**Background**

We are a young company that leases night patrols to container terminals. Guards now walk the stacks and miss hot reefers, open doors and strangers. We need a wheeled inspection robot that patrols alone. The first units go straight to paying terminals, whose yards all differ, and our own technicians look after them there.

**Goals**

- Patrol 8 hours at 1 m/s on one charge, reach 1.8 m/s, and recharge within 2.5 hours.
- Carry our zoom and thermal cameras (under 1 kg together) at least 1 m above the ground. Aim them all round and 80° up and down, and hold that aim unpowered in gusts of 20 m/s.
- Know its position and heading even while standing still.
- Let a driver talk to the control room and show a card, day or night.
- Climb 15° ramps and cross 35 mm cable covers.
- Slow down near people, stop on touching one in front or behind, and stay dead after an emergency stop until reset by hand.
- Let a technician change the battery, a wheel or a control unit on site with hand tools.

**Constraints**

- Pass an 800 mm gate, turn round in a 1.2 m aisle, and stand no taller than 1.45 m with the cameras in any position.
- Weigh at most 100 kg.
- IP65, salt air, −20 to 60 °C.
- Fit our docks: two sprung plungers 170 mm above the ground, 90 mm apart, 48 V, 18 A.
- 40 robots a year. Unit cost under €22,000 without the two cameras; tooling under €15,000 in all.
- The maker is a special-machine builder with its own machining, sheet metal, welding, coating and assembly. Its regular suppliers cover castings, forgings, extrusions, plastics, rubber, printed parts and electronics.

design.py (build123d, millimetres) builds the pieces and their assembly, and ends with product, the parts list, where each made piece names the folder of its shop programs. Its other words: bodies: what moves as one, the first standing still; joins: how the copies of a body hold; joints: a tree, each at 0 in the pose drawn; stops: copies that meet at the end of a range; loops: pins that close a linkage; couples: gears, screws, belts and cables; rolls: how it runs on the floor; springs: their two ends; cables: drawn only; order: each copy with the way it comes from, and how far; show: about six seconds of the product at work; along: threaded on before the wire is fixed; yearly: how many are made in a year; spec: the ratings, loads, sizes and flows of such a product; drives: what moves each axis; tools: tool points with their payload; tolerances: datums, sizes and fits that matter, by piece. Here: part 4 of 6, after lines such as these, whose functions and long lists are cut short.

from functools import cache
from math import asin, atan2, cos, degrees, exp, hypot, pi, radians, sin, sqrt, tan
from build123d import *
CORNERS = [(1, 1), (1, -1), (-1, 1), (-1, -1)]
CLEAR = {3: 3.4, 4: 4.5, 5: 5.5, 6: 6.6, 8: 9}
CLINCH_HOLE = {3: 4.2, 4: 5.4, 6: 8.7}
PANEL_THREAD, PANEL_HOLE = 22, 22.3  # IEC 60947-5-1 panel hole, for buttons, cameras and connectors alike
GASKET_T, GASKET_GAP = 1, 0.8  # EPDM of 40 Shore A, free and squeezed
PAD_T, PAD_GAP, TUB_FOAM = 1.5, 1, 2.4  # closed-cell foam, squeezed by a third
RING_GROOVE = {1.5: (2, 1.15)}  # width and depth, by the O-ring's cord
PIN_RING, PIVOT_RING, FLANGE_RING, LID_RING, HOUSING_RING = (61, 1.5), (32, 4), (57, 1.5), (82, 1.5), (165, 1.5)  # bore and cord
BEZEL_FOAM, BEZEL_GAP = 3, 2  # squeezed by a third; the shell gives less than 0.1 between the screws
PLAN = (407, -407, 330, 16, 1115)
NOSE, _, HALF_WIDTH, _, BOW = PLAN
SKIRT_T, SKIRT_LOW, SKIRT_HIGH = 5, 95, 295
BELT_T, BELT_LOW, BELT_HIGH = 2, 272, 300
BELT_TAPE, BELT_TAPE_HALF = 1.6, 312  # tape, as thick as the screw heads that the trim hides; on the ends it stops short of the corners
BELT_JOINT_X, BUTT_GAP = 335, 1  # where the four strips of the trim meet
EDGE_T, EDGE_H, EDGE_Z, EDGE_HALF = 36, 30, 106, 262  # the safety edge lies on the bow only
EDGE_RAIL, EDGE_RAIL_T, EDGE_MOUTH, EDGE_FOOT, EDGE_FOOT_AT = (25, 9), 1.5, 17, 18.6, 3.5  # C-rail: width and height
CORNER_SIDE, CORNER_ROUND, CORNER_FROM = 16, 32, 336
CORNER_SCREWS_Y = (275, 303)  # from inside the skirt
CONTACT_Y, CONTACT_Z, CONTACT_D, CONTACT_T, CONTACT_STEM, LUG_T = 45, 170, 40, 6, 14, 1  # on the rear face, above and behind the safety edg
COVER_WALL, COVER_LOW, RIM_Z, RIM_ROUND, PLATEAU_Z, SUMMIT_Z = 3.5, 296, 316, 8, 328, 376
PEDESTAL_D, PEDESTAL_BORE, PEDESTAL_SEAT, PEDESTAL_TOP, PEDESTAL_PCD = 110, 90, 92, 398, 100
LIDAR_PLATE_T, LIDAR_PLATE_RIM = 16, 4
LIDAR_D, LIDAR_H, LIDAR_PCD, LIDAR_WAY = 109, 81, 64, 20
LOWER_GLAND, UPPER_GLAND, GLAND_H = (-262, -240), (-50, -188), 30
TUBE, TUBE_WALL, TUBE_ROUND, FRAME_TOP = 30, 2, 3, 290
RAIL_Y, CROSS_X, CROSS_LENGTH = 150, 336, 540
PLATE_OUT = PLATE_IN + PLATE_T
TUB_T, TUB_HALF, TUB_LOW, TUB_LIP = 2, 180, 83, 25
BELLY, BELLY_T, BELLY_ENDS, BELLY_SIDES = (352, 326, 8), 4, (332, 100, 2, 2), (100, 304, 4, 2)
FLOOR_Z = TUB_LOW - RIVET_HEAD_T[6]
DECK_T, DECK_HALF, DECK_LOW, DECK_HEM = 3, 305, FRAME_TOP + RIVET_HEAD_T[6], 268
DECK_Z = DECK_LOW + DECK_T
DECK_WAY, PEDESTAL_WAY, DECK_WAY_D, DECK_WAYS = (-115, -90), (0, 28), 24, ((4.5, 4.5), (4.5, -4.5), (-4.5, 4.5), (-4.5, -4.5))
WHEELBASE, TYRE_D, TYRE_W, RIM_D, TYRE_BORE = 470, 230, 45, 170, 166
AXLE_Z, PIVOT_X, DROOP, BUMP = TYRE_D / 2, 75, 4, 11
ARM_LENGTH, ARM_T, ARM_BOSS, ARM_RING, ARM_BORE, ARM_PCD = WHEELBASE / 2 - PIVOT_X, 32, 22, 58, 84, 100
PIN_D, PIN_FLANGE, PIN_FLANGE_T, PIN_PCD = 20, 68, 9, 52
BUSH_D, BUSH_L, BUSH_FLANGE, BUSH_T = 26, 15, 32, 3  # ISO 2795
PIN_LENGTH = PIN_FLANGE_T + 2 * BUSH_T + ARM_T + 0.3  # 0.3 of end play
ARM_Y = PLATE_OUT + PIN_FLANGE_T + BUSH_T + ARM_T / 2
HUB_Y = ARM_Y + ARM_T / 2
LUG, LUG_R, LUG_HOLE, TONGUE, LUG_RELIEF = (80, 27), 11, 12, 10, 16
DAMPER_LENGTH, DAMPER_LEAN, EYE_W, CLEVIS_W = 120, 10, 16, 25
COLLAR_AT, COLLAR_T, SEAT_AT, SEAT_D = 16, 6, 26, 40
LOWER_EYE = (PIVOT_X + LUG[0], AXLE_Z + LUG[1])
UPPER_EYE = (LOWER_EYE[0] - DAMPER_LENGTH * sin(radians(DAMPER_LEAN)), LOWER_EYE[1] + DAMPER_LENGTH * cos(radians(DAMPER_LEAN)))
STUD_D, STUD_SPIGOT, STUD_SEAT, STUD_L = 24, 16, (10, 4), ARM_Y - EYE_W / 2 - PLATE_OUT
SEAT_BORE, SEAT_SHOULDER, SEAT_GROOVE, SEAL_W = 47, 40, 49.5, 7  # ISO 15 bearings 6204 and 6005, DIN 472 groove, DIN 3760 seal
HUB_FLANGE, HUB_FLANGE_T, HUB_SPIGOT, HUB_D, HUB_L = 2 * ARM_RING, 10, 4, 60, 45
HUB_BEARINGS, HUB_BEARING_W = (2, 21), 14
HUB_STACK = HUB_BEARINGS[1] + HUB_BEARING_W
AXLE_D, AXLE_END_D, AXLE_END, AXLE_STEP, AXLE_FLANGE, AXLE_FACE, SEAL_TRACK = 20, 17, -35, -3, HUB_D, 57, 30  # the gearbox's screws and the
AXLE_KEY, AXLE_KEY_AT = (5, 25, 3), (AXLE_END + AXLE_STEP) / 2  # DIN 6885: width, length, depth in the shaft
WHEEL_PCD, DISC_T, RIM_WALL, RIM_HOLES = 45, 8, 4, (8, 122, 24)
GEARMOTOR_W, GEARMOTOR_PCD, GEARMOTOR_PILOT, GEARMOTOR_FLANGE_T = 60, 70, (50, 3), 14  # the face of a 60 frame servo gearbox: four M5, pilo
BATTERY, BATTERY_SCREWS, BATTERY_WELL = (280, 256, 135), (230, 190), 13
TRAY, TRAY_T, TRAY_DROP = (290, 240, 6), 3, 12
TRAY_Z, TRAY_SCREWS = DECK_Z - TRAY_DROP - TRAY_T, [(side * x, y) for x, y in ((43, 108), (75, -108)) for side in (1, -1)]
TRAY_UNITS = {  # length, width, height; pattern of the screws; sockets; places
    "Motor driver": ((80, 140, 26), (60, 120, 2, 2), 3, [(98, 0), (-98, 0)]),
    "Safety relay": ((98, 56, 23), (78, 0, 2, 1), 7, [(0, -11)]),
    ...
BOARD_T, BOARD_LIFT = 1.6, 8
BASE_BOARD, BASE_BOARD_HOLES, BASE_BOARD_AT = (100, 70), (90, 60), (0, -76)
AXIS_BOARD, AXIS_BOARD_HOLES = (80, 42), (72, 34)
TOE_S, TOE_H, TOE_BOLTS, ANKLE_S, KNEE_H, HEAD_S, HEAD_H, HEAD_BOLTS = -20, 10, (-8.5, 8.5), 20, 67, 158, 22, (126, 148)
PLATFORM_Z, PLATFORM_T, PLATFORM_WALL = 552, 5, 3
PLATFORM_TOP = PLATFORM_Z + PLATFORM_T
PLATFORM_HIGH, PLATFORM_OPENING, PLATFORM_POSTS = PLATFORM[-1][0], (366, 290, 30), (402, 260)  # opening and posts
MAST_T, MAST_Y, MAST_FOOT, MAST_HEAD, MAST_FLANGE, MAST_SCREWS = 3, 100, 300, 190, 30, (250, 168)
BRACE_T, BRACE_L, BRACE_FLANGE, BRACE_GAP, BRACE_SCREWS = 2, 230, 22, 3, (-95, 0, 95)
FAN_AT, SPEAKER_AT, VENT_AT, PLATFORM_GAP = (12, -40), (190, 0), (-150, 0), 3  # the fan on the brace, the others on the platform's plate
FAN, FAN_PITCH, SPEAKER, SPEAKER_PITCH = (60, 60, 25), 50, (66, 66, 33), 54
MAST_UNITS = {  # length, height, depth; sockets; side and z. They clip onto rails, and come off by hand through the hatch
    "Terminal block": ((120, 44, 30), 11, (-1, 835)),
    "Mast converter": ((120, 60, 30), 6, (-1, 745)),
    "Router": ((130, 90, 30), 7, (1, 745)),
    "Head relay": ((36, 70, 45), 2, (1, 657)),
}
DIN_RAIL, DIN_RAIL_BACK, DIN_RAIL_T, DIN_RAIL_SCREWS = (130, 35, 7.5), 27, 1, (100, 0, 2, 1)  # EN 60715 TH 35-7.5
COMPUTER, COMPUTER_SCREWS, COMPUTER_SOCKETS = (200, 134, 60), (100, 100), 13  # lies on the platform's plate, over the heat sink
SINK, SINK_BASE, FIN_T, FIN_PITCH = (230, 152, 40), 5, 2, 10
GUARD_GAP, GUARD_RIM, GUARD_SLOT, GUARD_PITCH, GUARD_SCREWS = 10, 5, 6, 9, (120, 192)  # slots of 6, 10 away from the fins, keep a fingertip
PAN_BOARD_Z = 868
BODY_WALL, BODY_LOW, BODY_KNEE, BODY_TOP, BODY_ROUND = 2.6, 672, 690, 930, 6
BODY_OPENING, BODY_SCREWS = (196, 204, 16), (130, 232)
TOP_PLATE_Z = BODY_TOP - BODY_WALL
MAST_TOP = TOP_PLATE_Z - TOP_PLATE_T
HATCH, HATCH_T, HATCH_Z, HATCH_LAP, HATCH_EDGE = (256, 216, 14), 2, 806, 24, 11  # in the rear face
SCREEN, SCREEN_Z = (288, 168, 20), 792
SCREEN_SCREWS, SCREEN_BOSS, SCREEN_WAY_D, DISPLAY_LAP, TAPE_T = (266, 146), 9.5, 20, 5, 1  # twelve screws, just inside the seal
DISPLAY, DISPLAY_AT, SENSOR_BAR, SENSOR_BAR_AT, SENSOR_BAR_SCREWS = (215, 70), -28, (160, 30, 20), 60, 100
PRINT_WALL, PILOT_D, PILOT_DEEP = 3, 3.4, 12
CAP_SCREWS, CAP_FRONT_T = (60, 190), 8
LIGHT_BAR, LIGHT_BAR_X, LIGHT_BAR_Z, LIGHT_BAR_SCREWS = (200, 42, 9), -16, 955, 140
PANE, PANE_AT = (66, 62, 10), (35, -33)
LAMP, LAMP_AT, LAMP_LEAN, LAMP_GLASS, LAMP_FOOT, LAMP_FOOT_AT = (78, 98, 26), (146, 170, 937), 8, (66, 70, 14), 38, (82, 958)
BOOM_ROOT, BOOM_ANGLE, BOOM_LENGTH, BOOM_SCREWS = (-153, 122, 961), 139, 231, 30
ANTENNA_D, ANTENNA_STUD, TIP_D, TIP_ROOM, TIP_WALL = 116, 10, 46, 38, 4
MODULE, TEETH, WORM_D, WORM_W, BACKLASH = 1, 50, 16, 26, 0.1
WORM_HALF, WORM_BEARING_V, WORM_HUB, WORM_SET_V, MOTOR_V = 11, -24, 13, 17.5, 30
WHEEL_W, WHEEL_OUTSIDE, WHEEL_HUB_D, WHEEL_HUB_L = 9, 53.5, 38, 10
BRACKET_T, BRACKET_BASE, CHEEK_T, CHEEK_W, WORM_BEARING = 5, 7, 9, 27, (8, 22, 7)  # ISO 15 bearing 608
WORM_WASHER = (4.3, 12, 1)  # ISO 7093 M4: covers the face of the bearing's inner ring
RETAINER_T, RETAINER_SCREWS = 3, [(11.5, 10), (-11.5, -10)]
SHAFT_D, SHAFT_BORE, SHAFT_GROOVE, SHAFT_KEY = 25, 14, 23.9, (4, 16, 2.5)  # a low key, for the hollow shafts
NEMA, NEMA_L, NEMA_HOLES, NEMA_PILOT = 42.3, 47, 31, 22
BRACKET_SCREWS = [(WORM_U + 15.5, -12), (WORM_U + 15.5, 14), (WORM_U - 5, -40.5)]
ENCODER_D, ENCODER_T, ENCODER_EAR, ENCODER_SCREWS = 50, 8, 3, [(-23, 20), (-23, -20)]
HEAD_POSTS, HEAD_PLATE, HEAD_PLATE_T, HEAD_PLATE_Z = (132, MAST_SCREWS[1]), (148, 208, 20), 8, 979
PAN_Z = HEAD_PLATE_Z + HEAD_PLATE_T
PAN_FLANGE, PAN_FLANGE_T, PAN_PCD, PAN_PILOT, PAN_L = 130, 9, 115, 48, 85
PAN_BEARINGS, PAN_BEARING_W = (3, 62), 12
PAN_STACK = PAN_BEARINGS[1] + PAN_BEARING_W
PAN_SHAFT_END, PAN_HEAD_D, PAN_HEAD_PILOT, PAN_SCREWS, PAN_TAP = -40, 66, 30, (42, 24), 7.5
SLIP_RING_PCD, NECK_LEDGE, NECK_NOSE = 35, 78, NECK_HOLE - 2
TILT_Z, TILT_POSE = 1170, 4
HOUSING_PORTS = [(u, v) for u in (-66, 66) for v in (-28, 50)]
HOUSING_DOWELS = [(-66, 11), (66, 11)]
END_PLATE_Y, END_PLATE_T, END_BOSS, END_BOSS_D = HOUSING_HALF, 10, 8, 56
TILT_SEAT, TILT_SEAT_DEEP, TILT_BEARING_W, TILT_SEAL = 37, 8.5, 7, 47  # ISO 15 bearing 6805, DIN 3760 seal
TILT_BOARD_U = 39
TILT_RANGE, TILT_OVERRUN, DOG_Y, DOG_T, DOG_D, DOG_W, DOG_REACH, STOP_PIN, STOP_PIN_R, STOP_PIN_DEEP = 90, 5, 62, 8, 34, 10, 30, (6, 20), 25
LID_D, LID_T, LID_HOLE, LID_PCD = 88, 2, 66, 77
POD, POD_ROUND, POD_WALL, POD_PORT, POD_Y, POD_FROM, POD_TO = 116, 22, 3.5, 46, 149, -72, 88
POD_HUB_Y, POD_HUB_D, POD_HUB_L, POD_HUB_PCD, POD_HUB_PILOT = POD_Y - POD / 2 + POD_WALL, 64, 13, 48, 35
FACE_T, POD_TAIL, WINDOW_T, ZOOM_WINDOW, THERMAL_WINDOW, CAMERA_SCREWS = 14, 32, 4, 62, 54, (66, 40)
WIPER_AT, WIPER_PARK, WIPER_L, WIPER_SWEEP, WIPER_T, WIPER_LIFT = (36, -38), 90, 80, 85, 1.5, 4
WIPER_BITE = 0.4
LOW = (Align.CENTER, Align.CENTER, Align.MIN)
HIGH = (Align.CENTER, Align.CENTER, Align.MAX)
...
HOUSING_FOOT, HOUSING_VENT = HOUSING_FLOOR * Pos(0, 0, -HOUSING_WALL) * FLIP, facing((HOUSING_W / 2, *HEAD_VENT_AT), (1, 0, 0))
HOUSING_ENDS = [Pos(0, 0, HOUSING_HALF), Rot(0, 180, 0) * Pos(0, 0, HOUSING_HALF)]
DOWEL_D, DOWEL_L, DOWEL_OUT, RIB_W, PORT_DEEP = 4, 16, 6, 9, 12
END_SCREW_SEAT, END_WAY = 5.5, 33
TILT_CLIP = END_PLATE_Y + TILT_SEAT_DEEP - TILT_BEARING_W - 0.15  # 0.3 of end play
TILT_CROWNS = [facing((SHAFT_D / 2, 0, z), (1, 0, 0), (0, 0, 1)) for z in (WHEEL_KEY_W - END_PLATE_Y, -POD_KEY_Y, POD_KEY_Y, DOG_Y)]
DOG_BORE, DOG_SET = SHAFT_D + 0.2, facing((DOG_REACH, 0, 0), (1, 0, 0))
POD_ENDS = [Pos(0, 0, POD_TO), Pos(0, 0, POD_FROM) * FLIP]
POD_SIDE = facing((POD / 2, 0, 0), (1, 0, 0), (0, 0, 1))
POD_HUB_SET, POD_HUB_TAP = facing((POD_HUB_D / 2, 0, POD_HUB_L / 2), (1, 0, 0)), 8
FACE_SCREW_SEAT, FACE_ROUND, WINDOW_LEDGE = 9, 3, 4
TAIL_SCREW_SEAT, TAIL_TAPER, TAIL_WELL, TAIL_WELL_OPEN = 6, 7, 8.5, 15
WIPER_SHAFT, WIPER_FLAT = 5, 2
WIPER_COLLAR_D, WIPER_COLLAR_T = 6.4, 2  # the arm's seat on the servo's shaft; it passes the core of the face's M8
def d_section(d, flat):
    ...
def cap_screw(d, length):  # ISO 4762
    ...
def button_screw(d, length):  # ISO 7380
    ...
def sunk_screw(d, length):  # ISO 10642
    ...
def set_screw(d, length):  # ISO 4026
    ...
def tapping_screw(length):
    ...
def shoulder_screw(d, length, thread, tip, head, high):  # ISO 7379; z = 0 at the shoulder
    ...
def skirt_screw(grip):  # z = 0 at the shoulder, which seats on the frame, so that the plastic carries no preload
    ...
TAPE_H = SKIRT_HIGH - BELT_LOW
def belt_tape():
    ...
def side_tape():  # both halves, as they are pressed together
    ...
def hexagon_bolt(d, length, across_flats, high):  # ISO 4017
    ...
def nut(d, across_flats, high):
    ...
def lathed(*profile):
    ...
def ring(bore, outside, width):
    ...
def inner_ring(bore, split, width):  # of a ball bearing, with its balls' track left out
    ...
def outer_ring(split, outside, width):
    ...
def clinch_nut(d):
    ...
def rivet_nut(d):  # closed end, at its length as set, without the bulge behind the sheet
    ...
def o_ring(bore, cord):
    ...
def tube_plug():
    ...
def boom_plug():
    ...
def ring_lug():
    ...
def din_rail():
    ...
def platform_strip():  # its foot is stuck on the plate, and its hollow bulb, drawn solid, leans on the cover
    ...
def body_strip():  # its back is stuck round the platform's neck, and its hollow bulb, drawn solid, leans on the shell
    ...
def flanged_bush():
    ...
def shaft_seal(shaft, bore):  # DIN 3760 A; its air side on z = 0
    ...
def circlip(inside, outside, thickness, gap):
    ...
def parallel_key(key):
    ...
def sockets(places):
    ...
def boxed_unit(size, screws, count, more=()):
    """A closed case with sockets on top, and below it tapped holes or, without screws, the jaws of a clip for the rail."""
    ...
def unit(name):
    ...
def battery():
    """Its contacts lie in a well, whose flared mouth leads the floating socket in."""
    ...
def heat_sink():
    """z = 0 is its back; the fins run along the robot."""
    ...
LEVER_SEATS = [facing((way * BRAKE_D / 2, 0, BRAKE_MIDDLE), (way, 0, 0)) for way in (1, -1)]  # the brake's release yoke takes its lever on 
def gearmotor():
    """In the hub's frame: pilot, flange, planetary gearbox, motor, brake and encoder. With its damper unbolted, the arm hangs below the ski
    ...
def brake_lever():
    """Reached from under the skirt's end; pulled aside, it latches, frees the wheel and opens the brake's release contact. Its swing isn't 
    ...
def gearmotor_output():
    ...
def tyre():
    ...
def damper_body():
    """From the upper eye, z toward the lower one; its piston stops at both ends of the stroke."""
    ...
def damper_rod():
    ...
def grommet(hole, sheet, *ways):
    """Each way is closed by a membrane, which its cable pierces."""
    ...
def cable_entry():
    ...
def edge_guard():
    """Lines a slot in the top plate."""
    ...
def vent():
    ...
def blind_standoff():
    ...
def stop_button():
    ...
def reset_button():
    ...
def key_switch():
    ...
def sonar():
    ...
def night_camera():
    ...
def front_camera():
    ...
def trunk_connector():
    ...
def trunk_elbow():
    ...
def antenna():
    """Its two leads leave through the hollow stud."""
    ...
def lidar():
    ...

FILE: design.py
@cache
def safety_edge():  # its hollow chambers are drawn solid
    """Its foot snaps into the rail, clear of the screws' heads."""
    high, lip = EDGE_RAIL[1], EDGE_RAIL[1] - EDGE_RAIL_T
    half = [(EDGE_FOOT_AT, EDGE_MOUTH / 2 - 2), (lip, EDGE_FOOT / 2), (lip, EDGE_MOUTH / 2 - 0.1), (high, EDGE_MOUTH / 2 - 0.1), (high, EDGE_H / 2), (EDGE_T, EDGE_H / 2)]
    with BuildSketch() as section:
        Polygon(*[(x, -y) for x, y in half], *half[::-1], align=None)
        fillet(section.vertices().group_by(Axis.X)[-1], 12)
    return round_the_bow(section.sketch, EDGE_HALF, EDGE_Z)


CORNER_INSERTS = [on_bow(1, y, 0, 0.1) * FLIP for y in CORNER_SCREWS_Y]


@cache
def corner_bumper():
    """Formed to the skirt's corner, so that nothing in it is bent. Drawn as the front left one, about its middle height; turned over, it serves the others."""
    with BuildPart() as bumper:
        with BuildSketch():
            add(outline(NOSE + EDGE_T, -NOSE - EDGE_T, HALF_WIDTH + CORNER_SIDE, CORNER_ROUND, BOW + EDGE_T))
        extrude(amount=EDGE_H / 2, both=True)
        fillet(bumper.edges().filter_by(Axis.Z, reverse=True), 12)
        extrude(outline(*PLAN), amount=EDGE_H, both=True, mode=Mode.SUBTRACT)
        joint = Plane(on_bow(1, EDGE_HALF + BUTT_GAP, 0))
        split(bisect_by=Plane.YZ.offset(CORNER_FROM))
        split(bisect_by=Plane(joint.origin, z_dir=-joint.y_dir))
        tap(CORNER_INSERTS, 4, 9)
    return bumper.part


def fan():
    with BuildPart() as frame:
        with BuildSketch():
            RectangleRounded(*FAN[:2], 4)
            Circle(FAN[0] / 2 - 1.5, mode=Mode.SUBTRACT)
            Circle(15.5)
            with PolarLocations(21.5, 7):
                Rectangle(16, 1.5, rotation=20)
        extrude(amount=FAN[2])
        drill(above(grid(FAN_PITCH, FAN_PITCH), FAN[2]), 4.3, FAN[2])
        sockets([Pos(0, 0, FAN[2])])
    return frame.part


def speaker():
    with BuildPart() as box:
        add(boxed_unit(SPEAKER, (SPEAKER_PITCH, SPEAKER_PITCH), 1))
        Cone(SPEAKER[0] / 2 - 4, 8, 10, align=LOW, mode=Mode.SUBTRACT)
    return box.part


DISPLAY_T = 8


def display():
    """Its glass stands in the bezel's window; z = 0 is the frame's glued face."""
    with BuildPart() as panel:
        Box(*DISPLAY_FRAME[:2], DISPLAY_T, align=HIGH)
        Box(DISPLAY[0] - 1, DISPLAY[1] - 1, TAPE_T + PRINT_WALL - 0.5, align=LOW)
        sockets([Pos(SCREEN_WAYS[0][0], 0, -DISPLAY_T) * FLIP])
    return panel.part


def sensor_bar():
    with BuildPart() as bar:
        with BuildSketch():
            RectangleRounded(*SENSOR_BAR[:2], 8)
        extrude(amount=SENSOR_BAR[2])
        fillet(bar.edges().group_by(Axis.Z)[-1], 3)
        drill(above(grid(46, 0, 3, 1), SENSOR_BAR[2]), 14, 1.5)
        tap(below(grid(SENSOR_BAR_SCREWS, 0, 2, 1)), 4, 8)
        sockets([Pos(SCREEN_WAYS[1][0], 0, 0) * FLIP])
    return bar.part


@cache
def light_bar():
    with BuildPart() as bar:
        with BuildSketch():
            RectangleRounded(*LIGHT_BAR[:2], 6)
        extrude(amount=LIGHT_BAR[2])
        fillet(bar.edges().group_by(Axis.Z)[-1], 3)
        drill(below(grid(LIGHT_BAR_SCREWS, 0, 2, 1)), 4, 7)
        sockets([FLIP])
    return bar.part


@cache
def glass_front(size):
    with BuildPart() as module:
        Box(*size, align=LOW)
        chamfer(module.edges().group_by(Axis.Z)[-1], 1)
    return module.part


@cache
def stepper():
    """Its face on z = 0, the shaft toward +z."""
    with BuildPart() as case:
        Box(NEMA, NEMA, NEMA_L, align=HIGH)
        chamfer(case.edges().filter_by(Axis.Z), 4)
        Cylinder(NEMA_PILOT / 2, 2, align=LOW)
        drill([Pos(0, 0, 2)], WORM_BORE + 0.1, NEMA_L - 2)
        drill(above(grid(NEMA_HOLES, NEMA_HOLES)), 3, 4.5)
    return case.part


@cache
def stepper_rotor():
    with BuildPart() as rotor:
        with Locations((0, 0, 4.1 - NEMA_L)):
            Cylinder(WORM_BORE / 2 - 0.005, NEMA_L - 4.1 + 9, align=LOW)
        with BuildSketch(Plane.XY.offset(9)):
            add(d_section(WORM_BORE - 0.01, 2))
        extrude(amount=15)
    return rotor.part


ENCODER_SOCKET = facing((-ENCODER_D / 2 - 5, 0, ENCODER_T), (0, 0, 1))


@cache
def ring_encoder():
    with BuildPart() as stator:
        with BuildSketch():
            for at in ENCODER_SCREWS:
                with Locations(Rot(0, 0, degrees(atan2(at[1], at[0]))) * Pos(hypot(*at) - 4, 0)):
                    SlotCenterToCenter(8, 8)
        extrude(amount=ENCODER_EAR)
        Cylinder(ENCODER_D / 2, ENCODER_T, align=LOW)
        with Locations((-ENCODER_D / 2 - 3, 0)):
            Box(14, 14, ENCODER_T, align=LOW)
        drill([Pos(0, 0, ENCODER_T)], 32.2, ENCODER_T)
        drill(above(ENCODER_SCREWS, ENCODER_EAR), CLEAR[3], ENCODER_EAR)
    return stator.part


SLIP_FLANGE_T, SLIP_BODY, SLIP_ROTOR_TOP = 2.5, 28, PAN_Z + PAN_SHAFT_END + 10 - TOP_PLATE_Z


def slip_ring():
    with BuildPart() as stator:
        add(turned([(0, -SLIP_BODY), (22, -SLIP_BODY, 1), (22, 0), (44.5, 0), (44.5, SLIP_FLANGE_T), (8.1, SLIP_FLANGE_T), (8.1, -20), (0, -20)]))
        drill(above(circle(SLIP_RING_PCD, 3, 0), SLIP_FLANGE_T), CLEAR[3], SLIP_FLANGE_T)
    return stator.part


def slip_ring_rotor():  # its rubber sleeve grips in the pan shaft's bore
    return lathed((0, -19.9), (8, -19.9), (8, SLIP_FLANGE_T + 8), (SHAFT_BORE + 0.5, SLIP_FLANGE_T + 8), (SHAFT_BORE + 0.5, SLIP_ROTOR_TOP, 1), (0, SLIP_ROTOR_TOP))


CAMERA_FLANGE_T, CAMERA_W, CAMERA_SOCKET_X = 3, 50, -10


def camera(height, length, lens):
    """z = 0 is the flange's front; the socket is on its back, where the pod's tail uncovers it."""
    with BuildPart() as block:
        Box(CAMERA_SCREWS[0] + 10, height, CAMERA_FLANGE_T, align=HIGH)
        Box(CAMERA_W, height, length, align=HIGH)
        add(turned([(0, 0), (lens, 0), (lens, 8, 1), (lens - 8, 8), (lens - 10, 5), (0, 7)]))
        drill(above(grid(*CAMERA_SCREWS)), CLEAR[3], CAMERA_FLANGE_T)
        sockets([Pos(CAMERA_SOCKET_X, 0, -length) * FLIP])
    return block.part


SERVO_L = 36


def wiper_servo():
    """z = 0 on the back of the face plate, into which its nose screws."""
    return lathed((0, -SERVO_L), (14, -SERVO_L, 1), (14, 0), (8, 0), (8, FACE_T), (WIPER_SHAFT + 0.1, FACE_T), (WIPER_SHAFT + 0.1, -10), (0, -10))


def wiper_shaft():
    top = FACE_T + WIPER_LIFT + WIPER_T - 0.1
    with BuildPart() as shaft:
        with Locations((0, 0, -9.9)):
            Cylinder(WIPER_SHAFT / 2, 9.9 + FACE_T + WIPER_LIFT, align=LOW)
        with Locations((0, 0, FACE_T + WIPER_LIFT)):
            Cylinder(WIPER_COLLAR_D / 2, WIPER_COLLAR_T, align=HIGH)
        with BuildSketch(Plane.XY.offset(top)):
            add(d_section(WIPER_SHAFT, WIPER_FLAT))
        extrude(amount=-WIPER_T)
        drill([Pos(0, 0, top)], 3, 7)
    return shaft.part


def wiper_blade():
    with BuildPart() as blade:
        with BuildSketch(Plane.YZ.offset(14)):
            Polygon((-2, 0), (-2, -1.5), (-0.4, -2), (-0.4, -WIPER_LIFT - WIPER_BITE), (0.4, -WIPER_LIFT - WIPER_BITE), (0.4, -2), (2, -1.5), (2, 0), align=None)
        extrude(amount=WIPER_L - 16)
    return blade.part


# ------------------------------------------------------------------------------------------------ where every copy stands
def each(places, *offsets):
    """Every place combined with every offset."""
    return [place * offset for place in places for offset in offsets]


def up(z):
    return Pos(0, 0, z)


def in_groove(ring):
    return up(-RING_GROOVE[ring[1]][1] / 2)


PINS = [facing((sx * PIVOT_X, sy * PLATE_OUT, AXLE_Z), (0, sy, 0), (1, 0, 0)) for sx, sy in CORNERS]
BUMPERS = [up(EDGE_Z) * Rot(180 * (sy < 0), 180 * (sx < 0), 0) for sx, sy in CORNERS]
SIDE_BELTS = [facing((0, side * HALF_WIDTH, BELT_LOW), (0, side, 0), (-side, 0, 0)) for side in (1, -1)]
ARMS = [facing((sx * PIVOT_X, sy * ARM_Y, AXLE_Z), (0, -sx, 0), (sx, 0, 0)) for sx, sy in CORNERS]
HUBS = [facing((sx * WHEELBASE / 2, sy * HUB_Y, AXLE_Z), (0, sy, 0), (-sy, 0, 0)) for sx, sy in CORNERS]
STUDS = [facing((sx * UPPER_EYE[0], sy * PLATE_OUT, UPPER_EYE[1]), (0, sy, 0), (1, 0, 0)) for sx, sy in CORNERS]
DAMPERS = [facing((sx * UPPER_EYE[0], sy * ARM_Y, UPPER_EYE[1]), (sx * sin(radians(DAMPER_LEAN)), 0, -cos(radians(DAMPER_LEAN))), (0, sy, 0)) for sx, sy in CORNERS]
CLEVISES = [facing((sx * LOWER_EYE[0], sy * (ARM_Y - CLEVIS_W / 2), LOWER_EYE[1]), (0, sy, 0), (1, 0, 0)) for sx, sy in CORNERS]
DECK_PLACE, LIDAR_PLACE, TOP_PLACE, PAN_PLACE = Pos(*DECK_WAY, DECK_Z), up(PEDESTAL_TOP), MIDDLE * up(TOP_PLATE_Z), MIDDLE * up(PAN_Z)
PEDESTAL_PLACE, BRACE_PLACE = Pos(*PEDESTAL_WAY, DECK_Z), MIDDLE * BRACE
FAN_PLACE = BRACE_PLACE * Pos(*FAN_AT, BRACE_GAP) * FLIP
BASE_BOARD_PLACE = Pos(*BASE_BOARD_AT, TRAY_Z + TRAY_T - BOARD_LIFT) * FLIP
DIN_RAILS = [on_mast(*place) for *_, place in MAST_UNITS.values()]
SINK_PLACE, LUGS = MIDDLE * up(PLATFORM_Z) * FLIP, each(CONTACTS, CONTACT_END)
AXIS_BOARDS = [on_mast(1, PAN_BOARD_Z) * up(BOARD_LIFT - MAST_T), END_PLATES[1] * Location((TILT_BOARD_U, 0, BOARD_LIFT), (0, 0, 90))]
LOWER_CONNECTOR = Pos(*LOWER_GLAND, PLATEAU_Z)
UPPER_CONNECTOR = facing((*UPPER_GLAND, PLATFORM_Z), (0, 0, -1), (1, 0, 0))
TIPS = each(BOOMS, BOOM_TIP)
HOUSING_PLACE = END_PLATES[0] * up(END_PLATE_Y)
TILT = HOUSING_PLACE * Rot(0, 0, -TILT_POSE)  # x along the line of sight, y down, z to the left
DRIVES, WHEEL_TURN = [PAN_DRIVE, END_PLATES[0]], [0, -TILT_POSE]
WORMS = [drive * WORM_AXIS * Rot(0, 0, -TEETH * turn) for drive, turn in zip(DRIVES, WHEEL_TURN)]
WORM_WHEELS = [drive * Location((0, 0, WORM_W), (0, 0, turn)) for drive, turn in zip(DRIVES, WHEEL_TURN)]
PODS = [TILT * facing((0, 0, side * POD_Y), (1, 0, 0), (0, 0, -side)) for side in (-1, 1)]  # right, left

POD_HUBS = [TILT * facing((0, 0, side * POD_HUB_Y), (0, 0, side), (1, 0, 0)) for side in (-1, 1)]
FACES, TAILS = (each(PODS, end * up(GASKET_GAP)) for end in POD_ENDS)
WIPER = FACES[0] * Location(WIPER_AT, WIPER_PARK)
SQUEEZED = up((GASKET_GAP - GASKET_T) / 2)
LID_PLACE = HOUSING_PLACE * HOUSING_TOP

AT = {
    "Rail": above(grid(0, 2 * RAIL_Y, 1, 2), FRAME_TOP - TUBE / 2),
    "Cross tube": above(grid(2 * CROSS_X, 0, 2, 1), FRAME_TOP - TUBE / 2),
    "Side plate": [facing((0, side * PLATE_OUT, 0), (0, -side, 0), (side, 0, 0)) for side in (-1, 1)],
    "Gusset": [facing((0, sy * RAIL_Y, 0), (0, -sx, 0), (sx, 0, 0)) for sx, sy in CORNERS],
    "Skirt stay": [facing((0, 0, 0), (side, 0, 0), (0, side, 0)) for side in (-1, 1)],
    "Tube plug": [facing((sx * CROSS_X, sy * CROSS_LENGTH / 2, FRAME_TOP - TUBE / 2), (0, sy, 0), (1, 0, 0)) for sx, sy in CORNERS],
    "Rivet nut": above(DECK_NUTS, FRAME_TOP) + below(BELLY_NUTS, TUB_LOW),
    "Vent": [TUB_VENT, Pos(*VENT_AT, PLATFORM_TOP)],
    "Head vent": [HOUSING_PLACE * HOUSING_VENT],
    "Pin ring": each(PINS, FLIP * in_groove(PIN_RING)),
    "Pin screw": each(PINS, *above(circle(PIN_PCD, 4), PIN_SCREW_SEAT)),
    "Pivot bush": each(ARMS, up(ARM_T / 2), FLIP * up(ARM_T / 2)),
    "Pivot ring": each(ARMS, up((ARM_T + BUSH_T) / 2), FLIP * up((ARM_T + BUSH_T) / 2)),
    "Brake lever": [hub * LEVER_SEATS[sx * sy > 0] for hub, (sx, sy) in zip(HUBS, CORNERS)],
    "Lug bush": each(ARMS, Pos(*LUG, -TONGUE / 2)),
    "Pivot cap": each(PINS, up(PIN_LENGTH)),
    "Pivot screw": each(PINS, up(PIN_LENGTH + PIVOT_CAP_T)),
    "Hub screw": each(HUBS, *above(circle(ARM_PCD, 4), HUB_FLANGE_T)),
    "Gearbox screw": each(HUBS, *above(circle(GEARMOTOR_PCD, 4), HUB_FLANGE_T)),
    "Hub bearing": each(HUBS, *map(up, HUB_BEARINGS)),
    "Hub spacer": each(HUBS, up(HUB_BEARINGS[0] + HUB_BEARING_W)),
    "Bore circlip": [*each(HUBS, up(HUB_STACK)), PAN_PLACE * up(PAN_STACK)],
    "Hub seal": [*each(HUBS, up(HUB_L) * FLIP), PAN_PLACE * up(PAN_L) * FLIP],
    "Axle circlip": each(HUBS, up(HUB_BEARINGS[0] - 1.2)),
    "Axle key": each(HUBS, AXLE_CROWN * up(-AXLE_KEY[2])),
    "Rim": each(HUBS, up(AXLE_FACE)),
    "Wheel screw": each(HUBS, *above(circle(WHEEL_PCD, 6, 0), AXLE_FACE + DISC_T)),
    "Spring collar": each(DAMPERS, up(COLLAR_AT)),
    "Collar set screw": each(DAMPERS, up(COLLAR_AT) * COLLAR_SET),
    "Road spring": each(DAMPERS, up(COLLAR_AT + COLLAR_T)),
    "Upper damper bolt": each(STUDS, up(STUD_L - STUD_SEAT[1])),
    "Damper nut": each(CLEVISES, FLIP),
    "Battery screw": below(grid(*BATTERY_SCREWS), FLOOR_Z - BELLY_T),
    "Belly screw": below(BELLY_NUTS, FLOOR_Z - BELLY_T),
    "Tray standoff": below(TRAY_SCREWS, DECK_Z) + below(grid(*GUARD_SCREWS), PLATFORM_TOP, MIDDLE),  # the second four carry the fin guard
    "Tray screw": below(TRAY_SCREWS, TRAY_Z),
    **{name: [Location((x, y, TRAY_Z), (0, 0, 180 * (k > 0))) * FLIP for k, (x, y) in enumerate(places)] for name, (*_, places) in TRAY_UNITS.items()},
    "Tray unit screw": above(TRAY_HOLES, TRAY_Z + TRAY_T),
    "Board standoff": [*below(BASE_BOARD_POSTS, TRAY_Z + TRAY_T), *above(grid(*AXIS_BOARD_HOLES), -BOARD_LIFT, AXIS_BOARDS[0])],
    "Board screw": [*above(grid(*BASE_BOARD_HOLES), BOARD_T, BASE_BOARD_PLACE), *each(AXIS_BOARDS, *above(grid(*AXIS_BOARD_HOLES), BOARD_T))],
    "Deck grommet": [DECK_PLACE, PEDESTAL_PLACE],
    "Deck screw": above(DECK_NUTS, DECK_Z),
    "Cover post": above(KNOBS, DECK_Z),
    "Cover post screw": below(KNOBS, DECK_LOW),
    "Cover button": above(KNOBS, PLATEAU_Z),
    "Button screw": above(KNOBS, PLATEAU_Z + KNOB_SEAT),
    "Pedestal screw": below(circle(PEDESTAL_PCD, 4), DECK_LOW),
    "Lidar screw": below(circle(LIDAR_PCD, 4), PEDESTAL_TOP - LIDAR_PLATE_T),
    "Lidar plate screw": each([up(DECK_Z)], *PEDESTAL_SCREWS),
    "Skirt nut": each(SIDE_SCREWS, up(-SKIRT_T - DECK_T) * FLIP),
    "Skirt side screw": each(SIDE_SCREWS, up(-SKIRT_T)),
    "Skirt end screw": each(END_SCREWS, up(-SKIRT_T)),
    "Corner screw": each(CORNER_SCREWS, up(-SKIRT_T - 0.08) * FLIP),
    "Side tape": each(SIDE_BELTS, Pos(0, TAPE_H / 2, 0)),
    "Side trim": each(SIDE_BELTS, Pos(0, (BELT_HIGH - BELT_LOW) / 2, BELT_TAPE)),
    "Contact lug": LUGS,
    "Contact washer": each(LUGS, up(LUG_T)),
    "Contact screw": each(LUGS, up(LUG_T + 1.5)),
    "Stop button": [SIDE_STOP, BODY_FITTINGS[3], RIGHT_STOP, FRONT_STOP],
    "Panel nut": [place * up(-wall) * FLIP for places, wall in ((REAR_FITTINGS, SKIRT_T + 0.08), ([LOWER_CONNECTOR], COVER_WALL), ([UPPER_CONNECTOR], PLATFORM_T), ([FRONT_CAMERA], PLATFORM_WALL + 0.06),
                                                                (BODY_FITTINGS[:2], BODY_WALL), (BODY_FITTINGS[2:], HATCH_T), (TIPS, TIP_WALL), ([SIDE_STOP], BODY_WALL), (CONTACTS, SKIRT_T + 0.08),
                                                                ([RIGHT_STOP], BODY_WALL), ([FRONT_STOP], PLATFORM_WALL + 0.06)) for place in places],
    "Boom plug": each(TIPS, up(-TIP_H) * FLIP),
    "Sill": above(grid(0, 2 * HALF_WIDTH - SKIRT_T, 1, 2), SKIRT_LOW),
    "Foot screw": each(STRUTS, *above([(s, 0) for s in TOE_BOLTS], TOE_H)),
    "Strut cover screw": each(STRUTS, *SLEEVE_SCREWS),
    "Strut head screw": above(STRUT_HEADS, PLATFORM_TOP),
    "Platform post": above(grid(*PLATFORM_POSTS), PLATFORM_TOP),
    "Platform post screw": [*below(grid(*PLATFORM_POSTS), PLATFORM_Z), *above(grid(*PLATFORM_POSTS), PLATFORM_HIGH + 1.6)],
    "Cover washer": above(grid(*PLATFORM_POSTS), PLATFORM_HIGH),
    "Speaker screw": below(SPEAKER_SCREWS, PLATFORM_Z),
    "Mast side": each([MIDDLE], *HALF_TURNS),
    "Mast nut": above(grid(*MAST_SCREWS), PLATFORM_TOP + MAST_T, MIDDLE),
    "Mast screw": below(grid(*MAST_SCREWS), PLATFORM_Z, MIDDLE),
    "DIN rail": DIN_RAILS,
    "Rail nut": each(DIN_RAILS, *below(grid(*DIN_RAIL_SCREWS), -MAST_T)),
    "Rail screw": each(DIN_RAILS, *above(grid(*DIN_RAIL_SCREWS), DIN_RAIL_T)),
    **{name: [rail * up(DIN_RAIL[2])] for name, rail in zip(MAST_UNITS, DIN_RAILS)},
    "Computer": [MIDDLE * up(PLATFORM_TOP)],
    "Computer screw": above(grid(*COMPUTER_SCREWS), SINK_BASE, SINK_PLACE),
    "Guard screw": above(grid(*GUARD_SCREWS), TRAY_DROP - PLATFORM_T + PRINT_WALL, SINK_PLACE),
    "Brace nut": each([BRACE_PLACE * hole for hole in BRACE_HOLES], up(-BRACE_T - MAST_T) * FLIP),
    "Brace screw": each([BRACE_PLACE], *BRACE_HOLES),
    "Fan nut": above(FAN_SCREWS, BRACE_GAP + BRACE_T, BRACE_PLACE),
    "Fan screw": above(grid(FAN_PITCH, FAN_PITCH), FAN[2], FAN_PLACE),
    "Edge guard": above(TOP_PLATE_WAYS, 0, TOP_PLACE),
    "Head post": above(grid(*HEAD_POSTS), 0, TOP_PLACE),
    "Top plate screw": below(grid(*HEAD_POSTS), MAST_TOP - MAST_T, MIDDLE),
    "Slip ring screw": above(circle(SLIP_RING_PCD, 3, 0), SLIP_FLANGE_T, TOP_PLACE),
    "Body screw": above(grid(*BODY_SCREWS), BODY_TOP, MIDDLE),
    "Hatch nut": above(HATCH_SCREWS, 0, HATCH_PLACE),
    "Hatch screw": above(HATCH_SCREWS, PAD_GAP + HATCH_T, HATCH_PLACE),
    **{name: each(places, up(-PAD_GAP / 2)) for name, (*_, places) in PADS.items()},
    "Sensor bar": [SCREEN_PLACE * Pos(0, SENSOR_BAR_AT, SCREEN[2])],
    "Display tape": [SCREEN_PLACE * Pos(0, DISPLAY_AT, SCREEN[2] - PRINT_WALL - TAPE_T / 2)],
    "Display": [SCREEN_PLACE * Pos(0, DISPLAY_AT, SCREEN[2] - PRINT_WALL - TAPE_T)],
    "Sensor bar screw": below(grid(SENSOR_BAR_SCREWS, 0, 2, 1), SCREEN[2] - PRINT_WALL, SCREEN_PLACE * Pos(0, SENSOR_BAR_AT)),
    "Bezel screw": below(BEZEL_SCREWS, -BODY_WALL, SCREEN_PLACE),
    "Screen grommet": below(SCREEN_WAYS, -BODY_WALL, SCREEN_PLACE),
    "Light bar screw": each(LIGHT_BARS, *below(grid(LIGHT_BAR_SCREWS, 0, 2, 1), -PRINT_WALL)),
    "Lamp": each(LAMPS, up(LAMP[2] - LAMP_GLASS[2])),
    "Housing screw": [*below(STALK_SCREWS, -CAP_FRONT_T, STALK_PLACE), *each(LAMP_FEET, *below(LAMP_SCREWS, -CAP_FRONT_T))],
    "Boom screw": each(BOOMS, *above(grid(0, BOOM_SCREWS, 1, 2), BOOM_SCREW_SEAT, BOOM_SEAT)),
    "Cap screw": above(grid(*CAP_SCREWS), PAN_Z + CAP_SCREW_SEAT, MIDDLE),
    "Head plate screw": above(grid(*HEAD_POSTS), 0, PAN_PLACE),
    "Pan housing screw": above(circle(PAN_PCD, 4), PAN_FLANGE_T, PAN_PLACE),
    "Pan bearing": each([PAN_PLACE], *map(up, PAN_BEARINGS)),
    "Pan spacer": [PAN_PLACE * up(PAN_BEARINGS[0] + PAN_BEARING_W)],
    "Shaft circlip": [PAN_PLACE * up(PAN_BEARINGS[0] - 1.2), *each([TILT], up(-TILT_CLIP), up(TILT_CLIP - 1.2)), *each(POD_HUBS, up(POD_HUB_L))],
    "Shaft key": each([PAN_PLACE * PAN_CROWN, *each([TILT], *TILT_CROWNS)], up(-SHAFT_KEY[2])),
    "Encoder rotor": each(DRIVES, up(1)),
    "Encoder screw": each(DRIVES, *above(ENCODER_SCREWS, ENCODER_EAR)),
    "Wheel set screw": each(WORM_WHEELS, WHEEL_SET * up(KEY_TOP + 4 - WHEEL_HUB_D / 2)),
    "Bracket screw": each(DRIVES, *above(BRACKET_SCREWS, BRACKET_BASE)),
    "Bearing retainer": each(DRIVES, CHEEK_FACE),
    "Retainer screw": each(DRIVES, *below(RETAINER_SCREWS, -CHEEK_T, CHEEK_FACE)),
    "Worm bearing": each(DRIVES, WORM_AXIS * up(WORM_BEARING_V - WORM_BEARING[2])),
    "Worm washer": each(WORMS, up(WORM_BEARING_V - WORM_BEARING[2]) * FLIP),
    "Worm end screw": each(WORMS, up(WORM_BEARING_V - WORM_BEARING[2] - WORM_WASHER[2]) * FLIP),
    "Worm set screw": each(WORMS, WORM_SET * up(2 + 4 - WORM_HUB / 2)),
    "Head motor": each(DRIVES, MOTOR_FACE * FLIP),
    "Head motor rotor": each(WORMS, up(MOTOR_V) * Rot(0, 0, 90) * FLIP),
    "Head motor screw": each(DRIVES, *below(grid(NEMA_HOLES, NEMA_HOLES), -BRACKET_T, MOTOR_FACE)),
    "Neck screw": above(grid(*PAN_SCREWS), 0, HOUSING_PLACE * HOUSING_FLOOR),
    "Flange ring": each([HOUSING_PLACE * HOUSING_FOOT, *each(POD_HUBS, FLIP)], in_groove(FLANGE_RING)),
    "Housing dowel": each([HOUSING_PLACE * end for end in HOUSING_ENDS[::-1]], *above(HOUSING_DOWELS, DOWEL_OUT - DOWEL_L)),
    "Housing ring": each(END_PLATES, in_groove(HOUSING_RING)),
    "Stop pin": above(STOP_PINS, -STOP_PIN_DEEP, END_PLATES[1]),
    "Stop dog": [TILT * up(DOG_Y)],
    "Dog set screw": [TILT * up(DOG_Y) * DOG_SET * up(KEY_TOP + 10 - DOG_REACH)],
    "End plate screw": each(END_PLATES, *below(HOUSING_PORTS, -END_SCREW_SEAT)),
    "Tilt bearing": each(END_PLATES, up(-TILT_SEAT_DEEP)),
    "Tilt seal": each(END_PLATES, up(-END_PLATE_T - END_BOSS)),
    "Hexagon standoff": above(TILT_BOARD_POSTS, 0, END_PLATES[1]),
    "Lid screw": above(circle(LID_PCD, 4), LID_T, LID_PLACE),
    "Pod hub screw": each(PODS, *above(circle(POD_HUB_PCD, 4), 0, POD_SIDE)),
    "Pod set screw": each(POD_HUBS, POD_HUB_SET * up(KEY_TOP + 10 - POD_HUB_D / 2)),
    "Pod gasket": each(PODS, *[end * SQUEEZED for end in POD_ENDS]),
    "Face screw": each(FACES, *above(POD_PORTS, FACE_SCREW_SEAT)),
    "Tail screw": each(TAILS, *above(POD_PORTS, TAIL_SCREW_SEAT)),
    "Camera screw": each(FACES, *below(grid(*CAMERA_SCREWS), -CAMERA_FLANGE_T)),
    "Window": each(FACES, up(FACE_T - WINDOW_T)),
    "Wiper arm": [WIPER * up(FACE_T + WIPER_LIFT)],
    "Wiper screw": [WIPER * up(FACE_T + WIPER_LIFT + WIPER_T)],
}
ZOOM_CAMERA, THERMAL_CAMERA = (58, 90, 48), (52, 86, 40)  # height, length, lens

if __name__ == "__main__":
    assembly = Compound(children=[
        *[at * make_rail() for at in AT["Rail"]],  # Rail
        *[at * make_cross_tube() for at in AT["Cross tube"]],  # Cross tube
        *[at * make_side_plate() for at in AT["Side plate"]],  # Side plate
        make_tub(),  # Tub-1
        *[at * make_gusset() for at in AT["Gusset"]],  # Gusset
        *[at * make_skirt_stay() for at in AT["Skirt stay"]],  # Skirt stay
        *[at * tube_plug() for at in AT["Tube plug"]],  # Tube plug
        *[at * make_bumper_bar() for at in HALF_TURNS],  # Bumper bar
        *[at * make_foot_pad() for at in STRUTS],  # Foot pad
        *[at * make_damper_stud() for at in STUDS],  # Damper stud
        *[at * rivet_nut(6) for at in AT["Rivet nut"]],  # Rivet nut
        *[at * vent() for at in AT["Vent"]],  # Vent
        *[at * make_pivot_pin() for at in PINS],  # Pivot pin
        *[at * o_ring(*PIN_RING) for at in AT["Pin ring"]],  # Pin ring
        *[at * cap_screw(6, 10) for at in AT["Pin screw"]],  # Pin screw
        *[at * make_swing_arm() for at in ARMS],  # Swing arm
        *[at * flanged_bush() for at in AT["Pivot bush"]],  # Pivot bush
        *[at * o_ring(*PIVOT_RING) for at in AT["Pivot ring"]],  # Pivot ring
        *[at * ring(8.02, LUG_HOLE, TONGUE) for at in AT["Lug bush"]],  # Lug bush
        *[at * make_pivot_cap() for at in AT["Pivot cap"]],  # Pivot cap
        *[at * cap_screw(8, 20) for at in AT["Pivot screw"]],  # Pivot screw
        *[at * make_hub_housing() for at in HUBS],  # Hub housing
        *[at * cap_screw(8, 25) for at in AT["Hub screw"]],  # Hub screw
        *[at * cap_screw(5, 25) for at in AT["Gearbox screw"]],  # Gearbox screw
        *[at * outer_ring(28.6, SEAT_BORE, HUB_BEARING_W) for at in AT["Hub bearing"]],  # Hub bearing
        *[at * inner_ring(AXLE_D, 28.6, HUB_BEARING_W) for at in AT["Hub bearing"]],  # Hub bearing inner ring
        *[at * make_hub_spacer() for at in AT["Hub spacer"]],  # Hub spacer
        *[at * circlip(40.7, SEAT_GROOVE, 1.75, 7.3) for at in AT["Bore circlip"]],  # Bore circlip
        *[at * shaft_seal(SEAL_TRACK, SEAT_BORE) for at in AT["Hub seal"]],  # Hub seal
        *[at * make_stub_axle() for at in HUBS],  # Stub axle
        *[at * circlip(19, 25, 1.2, 3.5) for at in AT["Axle circlip"]],  # Axle circlip
        *[at * parallel_key(AXLE_KEY) for at in AT["Axle key"]],  # Axle key
        *[at * gearmotor() for at in HUBS],  # Wheel motor
        *[at * gearmotor_output() for at in HUBS],  # Wheel motor output
        *[at * brake_lever() for at in AT["Brake lever"]],  # Brake lever
        *[at * make_rim() for at in AT["Rim"]],  # Rim
        *[at * tyre() for at in AT["Rim"]],  # Tyre
        *[at * hexagon_bolt(8, 16, 13, 5.3) for at in AT["Wheel screw"]],  # Wheel screw
        *[at * damper_body() for at in DAMPERS],  # Damper
        *[at * damper_rod() for at in DAMPERS],  # Damper rod
        *[at * make_spring_collar() for at in AT["Spring collar"]],  # Spring collar
        *[at * set_screw(3, 8) for at in AT["Collar set screw"]],  # Collar set screw
        *[at * make_road_spring() for at in AT["Road spring"]],  # Road spring
        *[at * shoulder_screw(10, EYE_W + STUD_SEAT[1], 8, 13, 16, 7) for at in AT["Upper damper bolt"]],  # Upper damper bolt
        *[at * shoulder_screw(8, CLEVIS_W, 6, 11, 13, 5.5) for at in CLEVISES],  # Lower damper bolt
        *[at * nut(6, 10, 7) for at in AT["Damper nut"]],  # Damper nut
        up(FLOOR_Z) * make_belly_plate(),  # Belly plate-1
        up((FLOOR_Z + TUB_LOW) / 2) * make_belly_seal(),  # Belly seal-1
        *[at * button_screw(6, 16) for at in AT["Belly screw"]],  # Belly screw
        up(FLOOR_Z) * battery(),  # Battery-1
        *[at * button_screw(6, 12) for at in AT["Battery screw"]],  # Battery screw
        up(TRAY_Z) * make_tray(),  # Tray-1
        *[at * blind_standoff() for at in AT["Tray standoff"]],  # Tray standoff
        *[at * button_screw(4, 8) for at in AT["Tray screw"]],  # Tray screw
        *[at * unit("Motor driver") for at in AT["Motor driver"]],  # Motor driver
        *[at * unit("Safety relay") for at in AT["Safety relay"]],  # Safety relay
        *[at * unit("Base converter") for at in AT["Base converter"]],  # Base converter
        *[at * unit("Contactor") for at in AT["Contactor"]],  # Contactor

        *[at * unit("Fuse block") for at in AT["Fuse block"]],  # Fuse block
        *[at * unit("Battery socket") for at in AT["Battery socket"]],  # Battery socket
        *[at * button_screw(4, 10) for at in AT["Tray unit screw"]],  # Tray unit screw
        BASE_BOARD_PLACE * make_base_board(),  # Base board-1
        *[at * make_axis_board() for at in AXIS_BOARDS],  # Axis board
        *[at * ring(3, CLINCH_HOLE[3], BOARD_LIFT) for at in AT["Board standoff"]],  # Board standoff
        *[at * button_screw(3, 6) for at in AT["Board screw"]],  # Board screw
        *[at * cable_entry() for at in ENTRIES],  # Cable entry
        up((FRAME_TOP + DECK_LOW) / 2) * make_deck_seal(),  # Deck seal-1
        make_deck(),  # Deck-1
        *[at * grommet(DECK_WAY_D, DECK_T, (DECK_WAYS, 6.4)) for at in AT["Deck grommet"]],  # Deck grommet
        *[at * button_screw(6, 16) for at in AT["Deck screw"]],  # Deck screw
        *[at * make_cover_post() for at in AT["Cover post"]],  # Cover post
        *[at * button_screw(6, 12) for at in AT["Cover post screw"]],  # Cover post screw
        up(DECK_Z) * make_lidar_pedestal(),  # Lidar pedestal-1
        *[at * button_screw(5, 12) for at in AT["Pedestal screw"]],  # Pedestal screw
        LIDAR_PLACE * up(-LIDAR_PLATE_RIM) * make_lidar_plate(),  # Lidar plate-1
        *[at * sunk_screw(4, 16) for at in AT["Lidar plate screw"]],  # Lidar plate screw
        LIDAR_PLACE * lidar(),  # Lidar-1
        *[at * cap_screw(5, 25) for at in AT["Lidar screw"]],  # Lidar screw
        make_skirt(),  # Skirt-1
        *[at * clinch_nut(4) for at in AT["Skirt nut"]],  # Skirt nut
        *[at * skirt_screw(SKIRT_T) for at in AT["Skirt side screw"]],  # Skirt side screw
        *[at * skirt_screw(SKIRT_T + EDGE_RAIL_T) for at in AT["Skirt end screw"]],  # Skirt end screw
        *[at * make_charging_contact() for at in CONTACTS],  # Charging contact
        *[at * ring_lug() for at in AT["Contact lug"]],  # Contact lug
        *[at * ring(6.4, 14, 1.5) for at in AT["Contact washer"]],  # Contact washer
        *[at * cap_screw(6, 10) for at in AT["Contact screw"]],  # Contact screw
        *[at * stop_button() for at in AT["Stop button"]],  # Stop button
        REAR_FITTINGS[0] * reset_button(),  # Reset button-1
        REAR_FITTINGS[1] * key_switch(),  # Key switch-1
        *[at * sonar() for at in REAR_FITTINGS[2:]],  # Ultrasonic sensor
        *[at * nut(PANEL_THREAD, 27, 3) for at in AT["Panel nut"]],  # Panel nut
        *[at * belt_tape() for at in HALF_TURNS],  # Belt tape
        *[at * make_belt_trim() for at in HALF_TURNS],  # Belt trim
        *[at * side_tape() for at in AT["Side tape"]],  # Side tape
        *[at * make_side_trim() for at in AT["Side trim"]],  # Side trim
        *[at * make_edge_rail() for at in HALF_TURNS],  # Edge rail
        *[at * safety_edge() for at in HALF_TURNS],  # Safety edge
        *[at * corner_bumper() for at in BUMPERS],  # Corner bumper
        *[at * button_screw(4, 12) for at in AT["Corner screw"]],  # Corner screw
        *[at * make_sill() for at in AT["Sill"]],  # Sill
        make_top_cover(),  # Top cover-1
        *[at * make_cover_button() for at in AT["Cover button"]],  # Cover button
        *[at * cap_screw(6, 16) for at in AT["Button screw"]],  # Button screw
        LOWER_CONNECTOR * trunk_connector(),  # Trunk connector-1
        UPPER_CONNECTOR * trunk_elbow(),  # Trunk elbow-1
        *[at * make_strut() for at in STRUTS],  # Strut
        *[at * cap_screw(8, 25) for at in AT["Foot screw"]],  # Foot screw
        *[at * make_foot_cap() for at in STRUTS],  # Foot cap
        *[at * make_strut_cover() for at in STRUTS],  # Strut cover
        *[at * sunk_screw(4, 12) for at in AT["Strut cover screw"]],  # Strut cover screw
        up(PLATFORM_Z) * make_platform_plate(),  # Platform plate-1
        *[at * cap_screw(8, 16) for at in AT["Strut head screw"]],  # Strut head screw
        *[at * make_platform_post() for at in AT["Platform post"]],  # Platform post
        *[at * button_screw(6, 16) for at in AT["Platform post screw"]],  # Platform post screw
        Pos(*SPEAKER_AT, PLATFORM_TOP) * speaker(),  # Speaker-1
        *[at * button_screw(4, 12) for at in AT["Speaker screw"]],  # Speaker screw
        up(PLATFORM_TOP) * platform_strip(),  # Platform seal-1
        make_platform_cover(),  # Platform cover-1
        *[at * ring(6.4, 18, 1.6) for at in AT["Cover washer"]],  # Cover washer
        body_strip(),  # Body seal-1
        FRONT_CAMERA * front_camera(),  # Front camera-1
        *[at * make_mast_side() for at in AT["Mast side"]],  # Mast side
        *[at * clinch_nut(6) for at in AT["Mast nut"]],  # Mast nut
        *[at * button_screw(6, 12) for at in AT["Mast screw"]],  # Mast screw
        *[at * unit("Computer") for at in AT["Computer"]],  # Computer
        SINK_PLACE * heat_sink(),  # Heat sink-1
        *[at * cap_screw(4, 16) for at in AT["Computer screw"]],  # Computer screw
        SINK_PLACE * make_fin_guard(),  # Fin guard-1
        *[at * button_screw(4, 8) for at in AT["Guard screw"]],  # Guard screw
        *[at * din_rail() for at in AT["DIN rail"]],  # DIN rail
        *[at * clinch_nut(4) for at in AT["Rail nut"]],  # Rail nut
        *[at * button_screw(4, 8) for at in AT["Rail screw"]],  # Rail screw
        *[at * unit("Terminal block") for at in AT["Terminal block"]],  # Terminal block
        *[at * unit("Router") for at in AT["Router"]],  # Router
        *[at * unit("Mast converter") for at in AT["Mast converter"]],  # Mast converter
        *[at * unit("Head relay") for at in AT["Head relay"]],  # Head relay
        BRACE_PLACE * make_mast_brace(),  # Mast brace-1
        *[at * clinch_nut(4) for at in AT["Brace nut"]],  # Brace nut
        *[at * button_screw(4, 8) for at in AT["Brace screw"]],  # Brace screw
        FAN_PLACE * fan(),  # Fan-1
        *[at * clinch_nut(4) for at in AT["Fan nut"]],  # Fan nut
        *[at * button_screw(4, 30) for at in AT["Fan screw"]],  # Fan screw
        TOP_PLACE * make_top_plate(),  # Top plate-1
        *[at * edge_guard() for at in AT["Edge guard"]],  # Edge guard
        *[at * make_head_post() for at in AT["Head post"]],  # Head post
        *[at * cap_screw(6, 20) for at in AT["Top plate screw"]],  # Top plate screw
        TOP_PLACE * slip_ring(),  # Slip ring-1
        TOP_PLACE * slip_ring_rotor(),  # Slip ring rotor-1
        *[at * button_screw(3, 8) for at in AT["Slip ring screw"]],  # Slip ring screw
        make_body_shell(),  # Body shell-1
        *[at * button_screw(5, 8) for at in AT["Body screw"]],  # Body screw
        *[at * rivet_nut(4) for at in AT["Hatch nut"]],  # Hatch nut
        HATCH_PLACE * up(PAD_GAP) * make_hatch(),  # Hatch-1
        HATCH_PLACE * up(PAD_GAP / 2) * make_hatch_seal(),  # Hatch seal-1
        *[at * button_screw(4, 12) for at in AT["Hatch screw"]],  # Hatch screw
        *[at * night_camera() for at in BODY_FITTINGS[:3]],  # Night camera
        SCREEN_PLACE * make_screen_bezel(),  # Screen bezel-1
        SCREEN_PLACE * up(BEZEL_GAP - BEZEL_FOAM / 2) * make_bezel_seal(),  # Bezel seal-1
        *[at * grommet(SCREEN_WAY_D, BODY_WALL, (((0, 0),), 4.4)) for at in AT["Screen grommet"]],  # Screen grommet
        *[at * make_display_tape() for at in AT["Display tape"]],  # Display tape
        *[at * make_sensor_bar_pad() for at in AT["Sensor bar pad"]],  # Sensor bar pad
        *[at * display() for at in AT["Display"]],  # Display
        *[at * sensor_bar() for at in AT["Sensor bar"]],  # Sensor bar
        *[at * button_screw(4, 10) for at in AT["Sensor bar screw"]],  # Sensor bar screw
        *[at * tapping_screw(13) for at in AT["Bezel screw"]],  # Bezel screw
        up(BODY_TOP) * make_cap_seal(),  # Cap seal-1
        PAN_PLACE * up(LEDGE_H) * make_neck_seal(),  # Neck seal-1
        make_cap(),  # Cap-1
        *[at * button_screw(5, 12) for at in AT["Cap screw"]],  # Cap screw
        *[at * make_light_bar_pad() for at in AT["Light bar pad"]],  # Light bar pad
        *[at * make_terminal_pad() for at in AT["Terminal pad"]],  # Terminal pad
        *[at * make_lamp_pad() for at in AT["Lamp pad"]],  # Lamp pad
        *[at * make_boom_pad() for at in AT["Boom pad"]],  # Boom pad
        *[at * light_bar() for at in LIGHT_BARS],  # Light bar
        *[at * button_screw(4, 8) for at in AT["Light bar screw"]],  # Light bar screw
        make_terminal_housing(),  # Terminal housing-1
        PANES[0] * glass_front(PANE),  # Intercom panel-1
        PANES[1] * glass_front(PANE),  # Card reader-1
        make_left_lamp_housing(),  # Left lamp housing-1
        make_right_lamp_housing(),  # Right lamp housing-1
        *[at * glass_front(LAMP_GLASS) for at in AT["Lamp"]],  # Lamp
        *[at * tapping_screw(19) for at in AT["Housing screw"]],  # Housing screw
        *[at * make_boom() for at in BOOMS],  # Boom
        *[at * tapping_screw(13) for at in AT["Boom screw"]],  # Boom screw
        *[at * antenna() for at in TIPS],  # Antenna
        *[at * boom_plug() for at in AT["Boom plug"]],  # Boom plug
        PAN_DRIVE * make_head_plate(),  # Head plate-1
        *[at * button_screw(6, 20) for at in AT["Head plate screw"]],  # Head plate screw
        PAN_PLACE * make_pan_housing(),  # Pan housing-1
        *[at * cap_screw(6, 16) for at in AT["Pan housing screw"]],  # Pan housing screw
        *[at * outer_ring(32, SEAT_BORE, PAN_BEARING_W) for at in AT["Pan bearing"]],  # Pan bearing
        *[at * inner_ring(SHAFT_D, 32, PAN_BEARING_W) for at in AT["Pan bearing"]],  # Pan bearing inner ring
        *[at * make_pan_spacer() for at in AT["Pan spacer"]],  # Pan spacer
        PAN_PLACE * make_pan_shaft(),  # Pan shaft-1
        *[at * circlip(SHAFT_GROOVE, 30, 1.2, 4.2) for at in AT["Shaft circlip"]],  # Shaft circlip
        *[at * parallel_key(SHAFT_KEY) for at in AT["Shaft key"]],  # Shaft key
        *[at * ring_encoder() for at in DRIVES],  # Encoder
        *[at * ring(SHAFT_D + 0.04, 32, ENCODER_T - 1) for at in AT["Encoder rotor"]],  # Encoder rotor
        *[at * cap_screw(3, 8) for at in AT["Encoder screw"]],  # Encoder screw
